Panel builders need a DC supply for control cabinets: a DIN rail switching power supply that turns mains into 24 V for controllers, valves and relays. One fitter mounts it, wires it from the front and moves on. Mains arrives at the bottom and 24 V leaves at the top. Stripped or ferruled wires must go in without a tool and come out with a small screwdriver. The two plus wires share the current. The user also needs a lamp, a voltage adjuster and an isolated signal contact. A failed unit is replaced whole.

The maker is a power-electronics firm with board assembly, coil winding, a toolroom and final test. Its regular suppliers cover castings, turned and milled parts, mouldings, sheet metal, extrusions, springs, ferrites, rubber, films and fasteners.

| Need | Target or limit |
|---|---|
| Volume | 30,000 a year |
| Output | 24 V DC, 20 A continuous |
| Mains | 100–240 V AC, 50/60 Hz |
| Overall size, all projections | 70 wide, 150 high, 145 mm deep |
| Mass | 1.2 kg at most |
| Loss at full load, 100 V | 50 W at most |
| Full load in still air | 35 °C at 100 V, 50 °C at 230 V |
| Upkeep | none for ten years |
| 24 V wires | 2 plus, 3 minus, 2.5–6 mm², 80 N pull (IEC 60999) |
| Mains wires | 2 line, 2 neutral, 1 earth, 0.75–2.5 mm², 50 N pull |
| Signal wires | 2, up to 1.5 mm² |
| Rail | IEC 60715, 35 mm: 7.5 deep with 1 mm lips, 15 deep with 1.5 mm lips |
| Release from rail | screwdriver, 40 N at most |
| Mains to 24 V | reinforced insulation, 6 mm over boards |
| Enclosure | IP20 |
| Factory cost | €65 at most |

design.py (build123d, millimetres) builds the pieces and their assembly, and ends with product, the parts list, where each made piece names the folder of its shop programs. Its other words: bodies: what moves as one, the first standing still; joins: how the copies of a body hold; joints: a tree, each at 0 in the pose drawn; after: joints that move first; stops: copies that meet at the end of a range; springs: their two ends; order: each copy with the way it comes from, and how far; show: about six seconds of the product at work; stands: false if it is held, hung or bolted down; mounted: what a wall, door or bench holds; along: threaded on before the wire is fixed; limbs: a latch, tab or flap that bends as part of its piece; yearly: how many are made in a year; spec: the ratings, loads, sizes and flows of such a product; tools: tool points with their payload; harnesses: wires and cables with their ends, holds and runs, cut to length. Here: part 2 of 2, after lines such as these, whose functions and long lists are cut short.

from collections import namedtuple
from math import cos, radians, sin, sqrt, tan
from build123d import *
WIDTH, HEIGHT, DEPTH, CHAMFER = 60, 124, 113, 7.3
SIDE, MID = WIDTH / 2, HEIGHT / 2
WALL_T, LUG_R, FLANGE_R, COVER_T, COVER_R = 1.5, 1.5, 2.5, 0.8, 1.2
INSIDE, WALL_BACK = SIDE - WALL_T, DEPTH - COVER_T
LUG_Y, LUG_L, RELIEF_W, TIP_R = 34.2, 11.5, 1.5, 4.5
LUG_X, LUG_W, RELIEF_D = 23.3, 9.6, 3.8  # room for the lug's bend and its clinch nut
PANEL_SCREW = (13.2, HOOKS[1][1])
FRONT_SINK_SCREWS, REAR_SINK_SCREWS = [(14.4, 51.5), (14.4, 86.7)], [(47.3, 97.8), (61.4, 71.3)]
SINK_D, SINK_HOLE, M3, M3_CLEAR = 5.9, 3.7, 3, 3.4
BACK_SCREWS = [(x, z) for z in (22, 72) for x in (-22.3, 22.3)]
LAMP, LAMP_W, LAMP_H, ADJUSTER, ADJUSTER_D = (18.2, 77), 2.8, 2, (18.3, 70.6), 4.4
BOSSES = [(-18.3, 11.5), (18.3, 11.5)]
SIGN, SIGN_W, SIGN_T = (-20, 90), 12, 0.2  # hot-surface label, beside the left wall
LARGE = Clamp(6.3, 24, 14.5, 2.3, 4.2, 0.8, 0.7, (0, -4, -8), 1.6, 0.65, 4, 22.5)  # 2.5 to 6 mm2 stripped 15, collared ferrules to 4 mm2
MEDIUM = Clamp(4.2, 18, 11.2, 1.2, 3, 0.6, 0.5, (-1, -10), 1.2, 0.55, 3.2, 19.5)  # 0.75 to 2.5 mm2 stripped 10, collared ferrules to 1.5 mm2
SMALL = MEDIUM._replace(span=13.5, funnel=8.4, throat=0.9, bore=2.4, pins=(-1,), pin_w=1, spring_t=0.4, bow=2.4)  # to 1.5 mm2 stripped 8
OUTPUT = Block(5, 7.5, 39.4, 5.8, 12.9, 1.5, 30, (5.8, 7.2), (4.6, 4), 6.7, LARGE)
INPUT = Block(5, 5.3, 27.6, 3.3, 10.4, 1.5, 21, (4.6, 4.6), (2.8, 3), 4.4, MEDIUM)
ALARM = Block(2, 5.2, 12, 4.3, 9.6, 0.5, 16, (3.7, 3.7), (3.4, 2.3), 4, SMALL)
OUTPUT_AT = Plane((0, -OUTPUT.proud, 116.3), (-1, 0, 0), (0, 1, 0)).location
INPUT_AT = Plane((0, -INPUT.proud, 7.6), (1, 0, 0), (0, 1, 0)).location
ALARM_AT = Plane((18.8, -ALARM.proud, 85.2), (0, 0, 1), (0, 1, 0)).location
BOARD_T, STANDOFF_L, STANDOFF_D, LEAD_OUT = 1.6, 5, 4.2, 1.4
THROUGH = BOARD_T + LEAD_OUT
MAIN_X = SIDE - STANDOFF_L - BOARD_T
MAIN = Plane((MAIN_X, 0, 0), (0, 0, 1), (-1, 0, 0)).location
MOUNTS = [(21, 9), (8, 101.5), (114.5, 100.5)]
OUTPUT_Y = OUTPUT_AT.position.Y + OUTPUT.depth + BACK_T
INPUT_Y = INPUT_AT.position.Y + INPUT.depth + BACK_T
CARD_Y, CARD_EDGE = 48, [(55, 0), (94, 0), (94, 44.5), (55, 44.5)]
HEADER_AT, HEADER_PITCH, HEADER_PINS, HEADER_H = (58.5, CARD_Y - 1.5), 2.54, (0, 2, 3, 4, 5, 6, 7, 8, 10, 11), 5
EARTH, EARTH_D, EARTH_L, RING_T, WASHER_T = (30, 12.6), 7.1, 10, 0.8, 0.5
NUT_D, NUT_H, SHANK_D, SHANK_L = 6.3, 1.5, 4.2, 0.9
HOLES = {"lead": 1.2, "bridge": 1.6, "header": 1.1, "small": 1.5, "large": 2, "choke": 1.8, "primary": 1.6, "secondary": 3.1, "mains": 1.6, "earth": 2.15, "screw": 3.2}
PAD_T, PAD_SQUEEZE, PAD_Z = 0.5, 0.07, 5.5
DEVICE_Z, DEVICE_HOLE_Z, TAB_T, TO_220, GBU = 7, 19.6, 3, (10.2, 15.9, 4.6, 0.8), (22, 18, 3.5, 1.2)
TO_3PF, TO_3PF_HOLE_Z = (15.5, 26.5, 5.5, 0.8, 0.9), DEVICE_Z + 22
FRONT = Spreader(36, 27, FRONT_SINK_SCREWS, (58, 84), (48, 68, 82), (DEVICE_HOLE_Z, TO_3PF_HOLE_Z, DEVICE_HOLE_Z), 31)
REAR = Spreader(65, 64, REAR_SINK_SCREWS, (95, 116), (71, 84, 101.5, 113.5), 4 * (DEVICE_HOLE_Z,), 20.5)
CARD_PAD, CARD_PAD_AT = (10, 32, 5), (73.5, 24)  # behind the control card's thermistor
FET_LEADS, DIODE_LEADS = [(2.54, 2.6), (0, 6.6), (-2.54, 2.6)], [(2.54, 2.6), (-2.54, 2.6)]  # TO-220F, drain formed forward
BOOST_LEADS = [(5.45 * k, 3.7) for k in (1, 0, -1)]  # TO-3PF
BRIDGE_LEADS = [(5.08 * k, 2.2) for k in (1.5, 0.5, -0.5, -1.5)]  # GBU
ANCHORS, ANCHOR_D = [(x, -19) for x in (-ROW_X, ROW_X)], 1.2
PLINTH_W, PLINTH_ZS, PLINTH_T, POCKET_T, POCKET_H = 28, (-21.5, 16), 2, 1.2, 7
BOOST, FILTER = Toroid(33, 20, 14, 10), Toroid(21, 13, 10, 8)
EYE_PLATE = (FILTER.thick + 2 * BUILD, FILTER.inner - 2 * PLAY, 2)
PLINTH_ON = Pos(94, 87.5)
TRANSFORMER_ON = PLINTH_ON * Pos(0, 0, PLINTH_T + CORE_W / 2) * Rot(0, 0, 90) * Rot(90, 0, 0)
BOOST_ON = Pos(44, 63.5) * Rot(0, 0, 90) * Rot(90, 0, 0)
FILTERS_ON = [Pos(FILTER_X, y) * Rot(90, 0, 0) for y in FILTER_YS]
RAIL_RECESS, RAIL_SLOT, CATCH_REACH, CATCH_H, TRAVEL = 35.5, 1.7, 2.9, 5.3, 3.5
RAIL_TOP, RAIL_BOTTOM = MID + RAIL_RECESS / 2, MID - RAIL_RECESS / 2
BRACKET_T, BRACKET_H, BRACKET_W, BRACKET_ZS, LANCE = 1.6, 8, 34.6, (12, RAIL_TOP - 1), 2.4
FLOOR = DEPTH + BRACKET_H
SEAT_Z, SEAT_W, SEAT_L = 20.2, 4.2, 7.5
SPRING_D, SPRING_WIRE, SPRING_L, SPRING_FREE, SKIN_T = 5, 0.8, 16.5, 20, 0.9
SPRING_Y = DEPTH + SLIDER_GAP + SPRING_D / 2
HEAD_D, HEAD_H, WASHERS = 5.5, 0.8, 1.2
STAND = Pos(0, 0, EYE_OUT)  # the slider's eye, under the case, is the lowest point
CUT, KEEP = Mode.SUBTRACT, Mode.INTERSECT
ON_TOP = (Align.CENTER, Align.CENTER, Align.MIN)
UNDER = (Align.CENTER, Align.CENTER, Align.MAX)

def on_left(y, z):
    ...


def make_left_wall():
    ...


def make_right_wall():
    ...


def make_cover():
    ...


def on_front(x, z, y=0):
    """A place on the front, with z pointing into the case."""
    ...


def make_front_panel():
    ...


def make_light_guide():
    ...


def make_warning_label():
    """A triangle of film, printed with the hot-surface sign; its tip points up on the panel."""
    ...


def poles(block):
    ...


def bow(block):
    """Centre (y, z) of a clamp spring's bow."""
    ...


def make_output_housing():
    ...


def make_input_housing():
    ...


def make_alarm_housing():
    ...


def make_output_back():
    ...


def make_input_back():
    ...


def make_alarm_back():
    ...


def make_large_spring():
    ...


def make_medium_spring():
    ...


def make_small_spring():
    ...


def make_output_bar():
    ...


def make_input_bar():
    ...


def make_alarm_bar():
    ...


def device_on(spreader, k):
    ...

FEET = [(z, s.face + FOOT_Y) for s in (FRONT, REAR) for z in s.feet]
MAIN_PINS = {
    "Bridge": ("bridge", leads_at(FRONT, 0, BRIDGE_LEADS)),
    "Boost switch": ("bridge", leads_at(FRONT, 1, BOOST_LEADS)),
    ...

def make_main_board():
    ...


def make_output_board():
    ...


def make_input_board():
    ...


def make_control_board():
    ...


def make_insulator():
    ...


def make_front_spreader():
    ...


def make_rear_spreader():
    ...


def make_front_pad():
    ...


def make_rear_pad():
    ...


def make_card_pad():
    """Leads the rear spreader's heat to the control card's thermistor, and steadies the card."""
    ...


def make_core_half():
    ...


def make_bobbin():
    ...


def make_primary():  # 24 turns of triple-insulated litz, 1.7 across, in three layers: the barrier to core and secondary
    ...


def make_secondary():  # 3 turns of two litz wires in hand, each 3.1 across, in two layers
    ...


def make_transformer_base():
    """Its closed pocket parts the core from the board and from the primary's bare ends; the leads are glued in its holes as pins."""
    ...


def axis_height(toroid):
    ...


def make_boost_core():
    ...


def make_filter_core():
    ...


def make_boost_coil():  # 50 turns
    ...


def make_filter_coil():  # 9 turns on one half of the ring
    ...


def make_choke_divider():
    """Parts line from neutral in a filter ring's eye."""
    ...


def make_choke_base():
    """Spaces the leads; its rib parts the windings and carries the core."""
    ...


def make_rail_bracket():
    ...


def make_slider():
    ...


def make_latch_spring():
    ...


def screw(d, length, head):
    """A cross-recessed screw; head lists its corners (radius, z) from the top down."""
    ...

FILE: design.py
def pan_screw(d, length, across, high):
    return screw(d, length, [(0.3 * across, high), (across / 2, 0.45 * high), (across / 2, 0), (d / 2, 0)])


def washer_screw(length, washers):
    """An M3 pan head screw with its captive spring and plain washers, which bear on z = 0."""
    return screw(M3, length - washers, [(1.7, washers + 2.4), (2.8, washers + 1.1), (2.8, 0.5), (3, 0.5), (3, 0), (M3 / 2, 0)])


def thin_head_screw(length):
    return screw(M3, length, [(HEAD_D / 2 - 0.3, HEAD_H), (HEAD_D / 2, HEAD_H - 0.3), (HEAD_D / 2, 0), (M3 / 2, 0)])


def countersunk_screw(length):
    rim = (SINK_D - HEAD_D) / 2
    return screw(M3, length, [(HEAD_D / 2, 0), (HEAD_D / 2, -rim), (M3 / 2, (M3 - SINK_D) / 2)])


def standoff(d, thread, length):
    with BuildPart() as part:
        Cylinder(d / 2, length, align=ON_TOP)
        Hole(thread / 2)
    return part.part


def clinch_nut():
    with BuildPart() as part:
        Cylinder(NUT_D / 2, NUT_H, align=ON_TOP)
        Cylinder(SHANK_D / 2, SHANK_L, align=UNDER)
        Hole(M3 / 2)
    return part.part


def anchor_pin():
    with BuildPart() as part:
        Cylinder(1.1, 0.5, align=ON_TOP)
        Cylinder(ANCHOR_D / 2, PLINTH_T + THROUGH, align=UNDER)
    return part.part


def lock_washer():
    with BuildPart() as part:
        Cylinder(4, WASHER_T, align=ON_TOP)
        Hole(4.3 / 2)
        with PolarLocations(4, 8):
            Box(1.8, 1, 2 * WASHER_T, mode=CUT)
    return part.part


def device(pins, width, height, thick, pin_w, pin_t=0.5, hole_z=DEVICE_HOLE_Z):
    """An insulated power package that stands on its leads, with its back on y = 0."""
    corner = (Align.CENTER, Align.MIN, Align.MIN)
    row = min(y for x, y in pins)
    with BuildPart() as part:
        with Locations((0, 0, DEVICE_Z)):
            Box(width, TAB_T, height, align=corner)
            Box(width, thick, hole_z - DEVICE_Z - 3.3, align=corner)
        with Locations(Pos(0, 0, hole_z) * Rot(90, 0, 0)):
            Hole(HOLES["screw"] / 2)
        for x, y in pins:
            knee = DEVICE_Z - 1.5
            with Locations((x, row, knee)):
                Box(pin_w, pin_t, 2, align=ON_TOP)
            with Locations((x, (row + y) / 2, knee)):
                Box(pin_w, y - row + pin_t, pin_t, align=UNDER)
            with Locations((x, y, knee)):
                Box(pin_w, pin_t, knee + THROUGH, align=UNDER)
    return part.part


def pin_header():
    with BuildPart() as part:
        with Locations((HEADER_PINS[-1] * HEADER_PITCH / 2, 0)):
            Box((HEADER_PINS[-1] + 1) * HEADER_PITCH, 2.5, 2.5, align=ON_TOP)
        with Locations(*[(k * HEADER_PITCH, -0.32, HEADER_H + 0.32) for k in HEADER_PINS]):
            Box(0.64, 0.64, HEADER_H + THROUGH, align=(Align.CENTER, Align.MIN, Align.MAX))
            Box(0.64, CARD_Y - HEADER_AT[1] + THROUGH, 0.64, align=(Align.CENTER, Align.MIN, Align.MAX))
    return part.part


def facing_front(y, x_dir=(1, 0, 0), x=0):
    """A board that faces the front, with its top at y."""
    return Plane((x, y + BOARD_T, 0), x_dir, (0, -1, 0)).location


def pad_on(s):
    return Pos(s.start, s.face + PAD_T, PAD_Z) * Rot(90, 0, 0)


def device_screw_on(s, k):
    return device_on(s, k) * Pos(0, TAB_T, s.hole_zs[k]) * Rot(-90, 0, 0)


def nuts_on(side):
    """A wall's clinch nuts: on its lower lug, its upper lug and its flange."""
    inside = COVER_T + WALL_T
    return [Pos(side * LUG_X, LUG_Y, inside), Pos(side * LUG_X, LUG_Y, HEIGHT - inside) * Rot(180, 0, 0),
            *[Pos(x, DEPTH - inside, z) * Rot(90, 0, 0) for x, z in BACK_SCREWS if x * side > 0]]


TRANSFORMER = MAIN * TRANSFORMER_ON
BOOST_CHOKE, FILTER_CHOKES = MAIN * BOOST_ON * Pos(0, axis_height(BOOST)), [MAIN * on * Pos(0, axis_height(FILTER)) for on in FILTERS_ON]
EARTH_AT = Pos(SIDE, *EARTH) * Rot(0, -90, 0)

if __name__ == "__main__":
    large_spring, medium_spring, small_spring = make_large_spring(), make_medium_spring(), make_small_spring()
    output_bar, input_bar, alarm_bar = make_output_bar(), make_input_bar(), make_alarm_bar()
    core, choke_base, anchor = make_core_half(), make_choke_base(), anchor_pin()
    filter_core, filter_coil, divider = make_filter_core(), make_filter_coil(), make_choke_divider()
    fet, post, nut = device(FET_LEADS, *TO_220), standoff(STANDOFF_D, 3, STANDOFF_L), clinch_nut()
    wall_screw, case_screw, foot_screw = countersunk_screw(6), thin_head_screw(5), thin_head_screw(6)
    short_screw, long_screw, tapping_screw = pan_screw(3, 6, 5.6, 2.4), washer_screw(10, WASHERS), pan_screw(2.9, 9.5, 5.5, 2.4)
    assembly = Compound(children=[
        Location() * make_right_wall(),  # Right wall-1
        Location() * make_left_wall(),  # Left wall-1
        Location() * make_cover(),  # Cover-1
        Location() * make_front_panel(),  # Front panel-1
        on_front(*LAMP) * make_light_guide(),  # Light guide-1
        on_front(*SIGN, -SIGN_T) * make_warning_label(),  # Warning label-1
        MAIN * Pos(0, 0, MAIN_X - INSIDE) * make_insulator(),  # Insulator-1
        MAIN * Pos(0, 0, -BOARD_T) * make_main_board(),  # Main board-1
        facing_front(OUTPUT_Y) * make_output_board(),  # Output board-1
        facing_front(INPUT_Y) * make_input_board(),  # Input board-1
        facing_front(CARD_Y, (0, 0, 1), MAIN_X) * make_control_board(),  # Control board-1
        MAIN * Pos(HEADER_AT) * pin_header(),  # Pin header-1
        OUTPUT_AT * make_output_housing(),  # Output housing-1
        OUTPUT_AT * make_output_back(),  # Output back-1
        *[OUTPUT_AT * Pos(x, 0) * large_spring for x in poles(OUTPUT)],  # Large spring
        *[OUTPUT_AT * Pos(x, 0) * output_bar for x in poles(OUTPUT)],  # Output bar
        INPUT_AT * make_input_housing(),  # Input housing-1
        INPUT_AT * make_input_back(),  # Input back-1
        *[INPUT_AT * Pos(x, 0) * medium_spring for x in poles(INPUT)],  # Medium spring
        *[INPUT_AT * Pos(x, 0) * input_bar for x in poles(INPUT)],  # Input bar
        ALARM_AT * make_alarm_housing(),  # Alarm housing-1
        ALARM_AT * make_alarm_back(),  # Alarm back-1
        *[ALARM_AT * Pos(x, 0) * small_spring for x in poles(ALARM)],  # Small spring
        *[ALARM_AT * Pos(x, 0) * alarm_bar for x in poles(ALARM)],  # Alarm bar
        MAIN * Pos(FRONT.start, FRONT.face) * make_front_spreader(),  # Front spreader-1
        MAIN * Pos(REAR.start, REAR.face) * make_rear_spreader(),  # Rear spreader-1
        MAIN * pad_on(FRONT) * make_front_pad(),  # Front pad-1
        MAIN * pad_on(REAR) * make_rear_pad(),  # Rear pad-1
        MAIN * Pos(CARD_PAD_AT[0], CARD_Y + BOARD_T + CARD_PAD[2], CARD_PAD_AT[1]) * Rot(90, 0, 0) * make_card_pad(),  # Card pad-1
        MAIN * device_on(FRONT, 0) * device(BRIDGE_LEADS, *GBU),  # Bridge rectifier-1
        MAIN * device_on(FRONT, 1) * device(BOOST_LEADS, *TO_3PF, TO_3PF_HOLE_Z),  # Boost switch-1
        MAIN * device_on(FRONT, 2) * device(DIODE_LEADS, *TO_220),  # Boost diode-1
        *[MAIN * device_on(REAR, k) * fet for k in (0, 1)],  # MOSFET
        *[MAIN * device_on(REAR, k) * fet for k in (2, 3)],  # Output rectifier
        *[MAIN * device_screw_on(s, k) * long_screw for s in (FRONT, REAR) for k in range(len(s.devices))],  # Device screw
        TRANSFORMER * make_bobbin(),  # Bobbin-1
        TRANSFORMER * make_primary(),  # Primary-1
        TRANSFORMER * make_secondary(),  # Secondary-1
        *[TRANSFORMER * Rot(0, turn, 0) * core for turn in (0, 180)],  # Core half
        MAIN * PLINTH_ON * make_transformer_base(),  # Transformer base-1
        *[MAIN * Pos(*at, PLINTH_T) * anchor for at in MAIN_PINS["Anchors"][1]],  # Anchor pin
        BOOST_CHOKE * make_boost_core(),  # Boost core-1
        BOOST_CHOKE * make_boost_coil(),  # Boost coil-1
        *[at * filter_core for at in FILTER_CHOKES],  # Filter core
        *[at * Pos(-EYE_PLATE[2] / 2, 0) * Rot(0, 90, 0) * divider for at in FILTER_CHOKES],  # Choke divider
        *[at * Rot(0, turn, 0) * filter_coil for at in FILTER_CHOKES for turn in (180, 0)],  # Filter coil
        *[MAIN * on * Rot(-90, 0, 0) * choke_base for on in (*FILTERS_ON, BOOST_ON)],  # Choke base
        Location() * make_rail_bracket(),  # Rail bracket-1
        Location() * make_slider(),  # Slider-1
        Pos(0, SPRING_Y, SEAT_Z) * make_latch_spring(),  # Latch spring-1
        *[at * nut for side in (1, -1) for at in nuts_on(side)],  # Clinch nut
        *[MAIN * Pos(*at, MAIN_X - SIDE) * post for at in MOUNTS],  # Standoff
        *[MAIN * Pos(at) * short_screw for at in MOUNTS],  # Board screw
        *[MAIN * Pos(*at, -BOARD_T) * Rot(180, 0, 0) * short_screw for at in FEET],  # Board screw
        EARTH_AT * standoff(EARTH_D, 4, EARTH_L),  # Earth post-1
        EARTH_AT * Pos(0, 0, EARTH_L + RING_T) * lock_washer(),  # Lock washer-1
        EARTH_AT * Pos(0, 0, EARTH_L + RING_T + WASHER_T) * pan_screw(4, 8, 8, 3.1),  # Earth screw-1
        *[on_front(x, z, INPUT_Y + BOARD_T) * tapping_screw for x, z in BOSSES],  # Tapping screw
        on_left(*PANEL_SCREW) * countersunk_screw(8),  # Panel screw-1
        *[on_left(*at) * wall_screw for at in FRONT_SINK_SCREWS + REAR_SINK_SCREWS],  # Wall screw
        *[Pos(x, LUG_Y, HEIGHT) * case_screw for x in (-LUG_X, LUG_X)],  # Case screw
        *[Pos(x, LUG_Y, 0) * Rot(180, 0, 0) * case_screw for x in (-LUG_X, LUG_X)],  # Case screw
        *[on_front(x, z, DEPTH + BRACKET_T) * foot_screw for x, z in BACK_SCREWS],  # Foot screw
    ])
    assembly.locate(STAND)


def copies(name, last, first=1):
    return [f"{name}-{k}" for k in range(first, last + 1)]


def made(name, material, finish, **more):
    return {name: {"folder": name.lower().replace(" ", "_"), "material": material, "finish": finish, **more}}


def bought_screw(name, finish, top, length, pitch=0.5):
    return {"bought": name, "finish": finish, "material": "steel", "threads": [{"male": True, "d": M3, "pitch": pitch, "from": [0, 0, top], "to": [0, 0, -length]}]}


def put(names, way, travel):
    return {"put": [names] if isinstance(names, str) else names, "from": way, "travel": travel}


def first(name):
    return {"put": [name]}


def wound(name):
    return {"put": [name], "in_place": "wound"}


def terminal_steps(name, bars, springs):
    return [first(f"{name} housing-1"), put(bars, BEHIND, 35), put(springs, BEHIND, 35), put(f"{name} back-1", BEHIND, 35)]


def spreader_steps(name, devices, screws):
    return [first(f"{name} spreader-1"), put(f"{name} pad-1", BEHIND, 10), put(devices, BEHIND, 10), put(screws, BEHIND, 12)]


def nut_steps(k):
    return [put(f"Clinch nut-{k}", ABOVE, 5), put(f"Clinch nut-{k + 1}", BELOW, 5), put(copies("Clinch nut", k + 3, k + 2), AHEAD, 5)]


def standing(*at):
    return list((STAND * Pos(*at)).position)


def filter_steps(k):
    return [first(f"Filter core-{k}"), put(f"Choke divider-{k}", AHEAD, 15), wound(f"Filter coil-{2 * k - 1}"), wound(f"Filter coil-{2 * k}"), put(f"Choke base-{k}", RIGHT, 15)]


def clamp_limb(name, copy, block, place):
    """The clamping leg of a block's first spring, which swings about the middle of its bow."""
    c, (y, z) = block.clamp, bow(block)
    root = STAND * place * Pos(poles(block)[0], y, z)
    return {"name": name, "of": copy, "box": [[-c.room, y, 0], [c.room, c.throat + 1, block.depth]],
            "at": list(root.position), "axis": list(root.x_axis.direction), "range": [0, c.swing]}


LEFT, RIGHT, AHEAD, BEHIND, ABOVE, BELOW = [-1, 0, 0], [1, 0, 0], [0, -1, 0], [0, 1, 0], [0, 0, 1], [0, 0, -1]
FRONT_DEVICES, REAR_DEVICES = ["Bridge rectifier-1", "Boost switch-1", "Boost diode-1"], [*copies("MOSFET", 2), *copies("Output rectifier", 2)]
WINDINGS = ["Primary-1", "Secondary-1", "Boost coil-1", *copies("Filter coil", 4)]
BLACK, BLOCK_GREY, SCREW_STEEL = "#1d1b1b paint", "#3a3836 plastic", "#5a4e44 metal"

product = {
    "name": "DIN rail switching power supply, 24 V 20 A",
    "yearly": 30000,
    "pieces": {
        **made("Left wall", "aluminium 5052-H32", BLACK),
        **made("Right wall", "aluminium 5052-H32", BLACK),
        **made("Cover", "steel DC01", BLACK),  # its edges are brushed before painting
        **made("Front panel", "PC V0", "#2c2b2f plastic"),
        **made("Light guide", "PC", "clear"),
        **made("Warning label", "PC", "#f0b400 plastic"),  # self-adhesive film, printed in black
        **made("Insulator", "PC V0", "black plastic"),
        **{k: v for name in ("Main", "Output", "Input", "Control") for k, v in made(f"{name} board", "FR4", "green mask").items()},
        **{k: v for name in ("Output", "Input", "Alarm") for part in ("housing", "back") for k, v in made(f"{name} {part}", "PA6 V0", BLOCK_GREY).items()},
        **made("Output bar", "copper ETP", "tin"),
        **made("Input bar", "copper ETP", "tin"),
        **made("Alarm bar", "copper ETP", "tin"),
        **{k: v for size in ("Large", "Medium", "Small") for k, v in made(f"{size} spring", "stainless spring steel 301", "stainless steel", flexible=True).items()},
        **made("Front spreader", "aluminium 6063-T6", "black anodised aluminium"),
        **made("Rear spreader", "aluminium 6063-T6", "black anodised aluminium"),
        **made("Front pad", "silicone", "grey rubber"),  # the pads are ceramic-filled, to conduct heat
        **made("Rear pad", "silicone", "grey rubber"),
        **made("Card pad", "silicone", "grey rubber"),
        **made("Core half", "ceramic ferrite MnZn", "dark grey plastic"),  # bare ferrite
        **made("Bobbin", "PBT-GF30 V0", "black plastic"),
        **made("Transformer base", "PBT-GF30 V0", "black plastic"),
        **made("Primary", "copper winding", "copper"),
        **made("Secondary", "copper winding", "copper"),
        **made("Boost core", "powder core iron", "black plastic"),  # low-loss Fe-Si-Al powder of permeability 60
        **made("Boost coil", "copper winding", "copper"),
        **made("Filter core", "ceramic ferrite MnZn", "green plastic"),
        **made("Filter coil", "copper winding", "copper"),
        **made("Choke divider", "PC V0", "black plastic"),
        **made("Choke base", "PBT-GF30 V0", "black plastic"),
        **made("Rail bracket", "steel DC01", "zinc steel"),
        **made("Slider", "acetal (POM)", "black plastic"),
        **made("Latch spring", "stainless steel 304", "stainless steel"),
        # Losses at 230 V and full load
        "Bridge rectifier": {"bought": "bridge rectifier GBU, 800 V 15 A, 4 W lost", "finish": "black plastic", "grams": 4},
        "Boost switch": {"bought": "MOSFET TO-3PF, 600 V 60 milliohm, 3 W lost", "finish": "black plastic", "grams": 6},
        "Boost diode": {"bought": "SiC diode TO-220F, 600 V 6 A, 2 W lost", "finish": "black plastic", "grams": 2},
        "MOSFET": {"bought": "MOSFET TO-220F, 600 V 180 milliohm, 2 W lost", "finish": "black plastic", "grams": 2},
        "Output rectifier": {"bought": "MOSFET TO-220F, 80 V 4 milliohm, 1.5 W lost", "finish": "black plastic", "grams": 2},
        "Pin header": {"bought": "right-angle pin header 2.54 mm, 12 ways, 10 pins", "finish": "black plastic", "material": "brass", "grams": 1},
        "Anchor pin": {"bought": "headed solder pin 1.2 x 5, knurled, tinned brass", "finish": "tin", "material": "brass"},
        "Clinch nut": {"bought": "CLINCH M3"},
        "Standoff": {"bought": "STANDOFF M3x5"},
        "Earth post": {"bought": "STANDOFF M4x10"},
        "Earth screw": {"bought": "ISO7045 M4x8"},
        "Lock washer": {"bought": "toothed lock washer DIN 6797 A4.3", "finish": "zinc steel", "material": "spring steel"},
        "Board screw": bought_screw("pan head screw M3x6, ISO 7045, with locking patch", "zinc steel", 0, 6),
        "Device screw": bought_screw("pan head screw M3x10 with captive spring and plain washers", "zinc steel", 0, 10 - WASHERS),
        "Tapping screw": {"bought": "TAPPING 2.9x9.5"},
        "Wall screw": bought_screw("countersunk cross-head screw M3x6, ISO 7046, with locking patch", SCREW_STEEL, -WALL_T, 6),
        "Panel screw": bought_screw("countersunk thread-forming screw 3x8", SCREW_STEEL, -WALL_T, 8, -1.1),
        "Case screw": bought_screw("thin-head cross-head screw M3x5, serrated under the head", SCREW_STEEL, 0, 5),
        "Foot screw": bought_screw("thin-head cross-head screw M3x6, serrated under the head", SCREW_STEEL, 0, 6),
    },
    "bodies": {"case": [], "slider": ["Slider-1"]},
    "joins": [
        # Self-clinching: the wall's metal flows into an undercut, so hole and shank are of one size
        *[[post, "Right wall-1", "press"] for post in (*copies("Standoff", 3), "Earth post-1", *copies("Clinch nut", 4))],
        *[[nut, "Left wall-1", "press"] for nut in copies("Clinch nut", 8, 5)],
        ["Insulator-1", "Right wall-1", "glue"],
        ["Front panel-1", "Right wall-1", "snap"],  # the left wall is then laid over the other two barbs
        ["Light guide-1", "Front panel-1", "glue"],
        ["Warning label-1", "Front panel-1", "glue"],
        *[[f"{name} back-1", f"{name} housing-1", "weld"] for name in ("Output", "Input", "Alarm")],  # by ultrasound; the ridge that melts is left off
        *[[bar, "Output board-1", "solder"] for bar in copies("Output bar", 5)],
        *[[bar, "Input board-1", "solder"] for bar in copies("Input bar", 5)],
        *[[part, "Main board-1", "solder"] for part in (*copies("Alarm bar", 2), *FRONT_DEVICES, *REAR_DEVICES, *WINDINGS, *copies("Anchor pin", 2), "Pin header-1", "Output board-1")],
        ["Pin header-1", "Control board-1", "solder"],
        *[["Card pad-1", part, "glue"] for part in ("Control board-1", "Rear spreader-1")],  # with silicone adhesive
        *[[part, "Bobbin-1", "glue"] for part in ("Primary-1", "Secondary-1")],  # wound tight and varnished, which also bonds the bobbin to the core
        ["Core half-1", "Core half-2", "glue"],
        *[[part, "Transformer base-1", "glue"] for part in (*copies("Core half", 2), "Primary-1", "Secondary-1")],
        *[[pin, "Transformer base-1", "press"] for pin in copies("Anchor pin", 2)],
        *[[part, "Main board-1", "glue"] for part in ("Transformer base-1", *copies("Choke base", 3))],
        # The chokes' bases are glued on; their coils hold on the rings by being wound tight
        *[[part, "Boost coil-1", "glue"] for part in ("Boost core-1", "Choke base-3")],
        *[[part, f"Filter core-{k}", "glue"] for k in (1, 2) for part in (*copies("Filter coil", 2 * k, 2 * k - 1), f"Choke divider-{k}", f"Choke base-{k}")],
    ],
    "joints": [{"name": "latch", "type": "slide", "on": "case", "moves": "slider", "at": standing(0, SPRING_Y, RAIL_BOTTOM), "axis": BELOW, "range": [0, TRAVEL]}],
    "stops": [{"joint": "latch", "at": at, "between": ["Slider-1", "Rail bracket-1"]} for at in (0, TRAVEL)],
    "springs": [{"copy": "Latch spring-1", "from": ["case", standing(0, SPRING_Y, SEAT_Z)], "to": ["slider", standing(0, SPRING_Y, SEAT_Z + SPRING_L)]}],
    "limbs": [clamp_limb("output clamp", "Large spring-1", OUTPUT, OUTPUT_AT), clamp_limb("input clamp", "Medium spring-1", INPUT, INPUT_AT),
              clamp_limb("alarm clamp", "Small spring-1", ALARM, ALARM_AT)],
    "order": [
        {"group": "transformer", "steps": [first("Bobbin-1"), wound("Primary-1"), wound("Secondary-1"), put("Core half-1", ABOVE, 25), put("Core half-2", BELOW, 25),
                                           put("Transformer base-1", RIGHT, 15), put(copies("Anchor pin", 2), LEFT, 8)]},
        {"group": "boost choke", "steps": [first("Boost core-1"), wound("Boost coil-1"), put("Choke base-3", RIGHT, 15)]},
        {"group": "first filter choke", "steps": filter_steps(1)},
        {"group": "second filter choke", "steps": filter_steps(2)},
        {"group": "front sink", "steps": spreader_steps("Front", FRONT_DEVICES, copies("Device screw", 3))},
        {"group": "rear sink", "steps": spreader_steps("Rear", REAR_DEVICES, copies("Device screw", 7, 4))},
        {"group": "control card", "steps": [first("Control board-1"), put("Pin header-1", AHEAD, 10), put("Card pad-1", BEHIND, 10)]},
        {"group": "alarm block", "steps": terminal_steps("Alarm", copies("Alarm bar", 2), copies("Small spring", 2))},
        {"group": "output end", "steps": [*terminal_steps("Output", copies("Output bar", 5), copies("Large spring", 5)), put("Output board-1", BEHIND, 10)]},
        {"group": "input end", "steps": [*terminal_steps("Input", copies("Input bar", 5), copies("Medium spring", 5)), put("Input board-1", BEHIND, 10)]},
        {"group": "converter", "steps": [
            first("Main board-1"),
            *[put("@" + name, LEFT, 60) for name in ("alarm block", "first filter choke", "second filter choke", "boost choke", "transformer")],
            *[put("@" + name, LEFT, 60) for name in ("control card", "output end", "front sink", "rear sink")],
            put(copies("Board screw", 7, 4), RIGHT, 10)]},
        {"group": "front", "steps": [first("Front panel-1"), put("Light guide-1", BEHIND, 10), put("Warning label-1", AHEAD, 10), put("@input end", BEHIND, 30), put(copies("Tapping screw", 2), BEHIND, 12)]},
        {"group": "rail foot", "steps": [first("Rail bracket-1"), {"put": ["Slider-1"], "path": [[0, 0, -2], [0, -15, 0]]}, put("Latch spring-1", AHEAD, 10)]},
        {"group": "left side", "steps": [first("Left wall-1"), *nut_steps(5)]},
        first("Right wall-1"),
        *nut_steps(1),
        put([*copies("Standoff", 3), "Earth post-1"], RIGHT, 12),
        put("Insulator-1", LEFT, 15),
        put("@converter", LEFT, 65),
        put(copies("Board screw", 3), LEFT, 55),
        put("@front", AHEAD, 35),
        put("Lock washer-1", LEFT, 55),
        put("Earth screw-1", LEFT, 55),
        put("@left side", LEFT, 20),
        put([*copies("Wall screw", 4), "Panel screw-1"], LEFT, 10),
        put("Cover-1", BEHIND, 110),
        put(copies("Case screw", 2), ABOVE, 8),
        put(copies("Case screw", 4, 3), BELOW, 8),
        put("@rail foot", BEHIND, 15),
        put(copies("Foot screw", 4), BEHIND, 8),
    ],
    "harnesses": [
        {"name": "Mains", "after": "@front",
         "ends": {"inlet": {"board": "Input board-1", "ref": "J2", "out": BEHIND}, "filter": {"board": "Main board-1", "ref": "J1"}},
         "holds": {"varistor": {"by": "glue", "on": "Input board-1", "at": standing(-18, 37, 26.1), "along": BEHIND},
                   "choke": {"by": "glue", "on": "Filter coil-1", "at": standing(-5.5, 75, 13.5), "along": BEHIND}},
         "runs": [["inlet", 14, "varistor"], {"via": ["varistor", 45, "choke", 38, standing(-10, 95, 19), "filter"], "cover": "twisted"}],
         "wires": [["L", "inlet.1", "filter.1", "AWG18 brown", 5.5], ["N", "inlet.2", "filter.2", "AWG18 blue", 5.5]]},
        {"name": "Earth", "after": "@front",
         "ends": {"inlet": {"board": "Input board-1", "ref": "J3", "out": BEHIND},
                  "case": {"on": "Earth post-1", "by": "ring M4", "at": standing(SIDE - EARTH_L, *EARTH), "out": ABOVE, "row": LEFT}},
         "holds": {"dab": {"by": "glue", "on": "Input board-1", "at": standing(-7, 24, 13), "along": LEFT, "after": "@input end"}},
         "runs": [["inlet", 38, standing(9, 32, 16), "dab", 65, standing(-15, 30, 13), standing(-6, 36, 18), standing(8, 32, 32), "case"]],
         "wires": [["PE", "inlet.1", "case.1", "AWG16 green-yellow"]]}],
    "show": [{"move": {"latch": TRAVEL}, "seconds": 1}, {"move": {"latch": 0}, "seconds": 0.5},
             {"move": {"output clamp": LARGE.swing, "input clamp": MEDIUM.swing, "alarm clamp": SMALL.swing}, "seconds": 1},
             {"move": {"output clamp": 0, "input clamp": 0, "alarm clamp": 0}, "seconds": 0.5},
             {"light": True, "seconds": 3}],
    "stands": False,
    "mounted": ["Rail bracket-1"],
    "spec": {"mates": [["Rail bracket-1", "DIN foot", standing(0, FLOOR, MID), BEHIND]],
             "work": [{"drive": "latch", "by": "hand", "out": "latch", "travel": TRAVEL}],
             "loads": [{"on": f"{name} housing-1", "newtons": newtons, "way": way, "at": standing(*entry.position)}  # pull test of IEC 60999, and a wire pushed in
                       for name, entry, pull in (("Output", OUTPUT_AT, 80), ("Input", INPUT_AT, 50)) for newtons, way in ((pull, AHEAD), (40, BEHIND))],
             "swap": {"pull": [0, -1, 0], "grip": "Front panel-1", "release": "latch", "live": False, "tools": True},
             # It takes 100 to 240 V at 50 or 60 Hz and gives 24 V at 20 A; the loss is that at 100 V, and about 30 W at 230 V
             "volts": 230, "amps": 20, "hz": 50, "watts": 480, "watts_lost": 41, "cooling": "AN", "ip": 20, "grams": 1040},
}
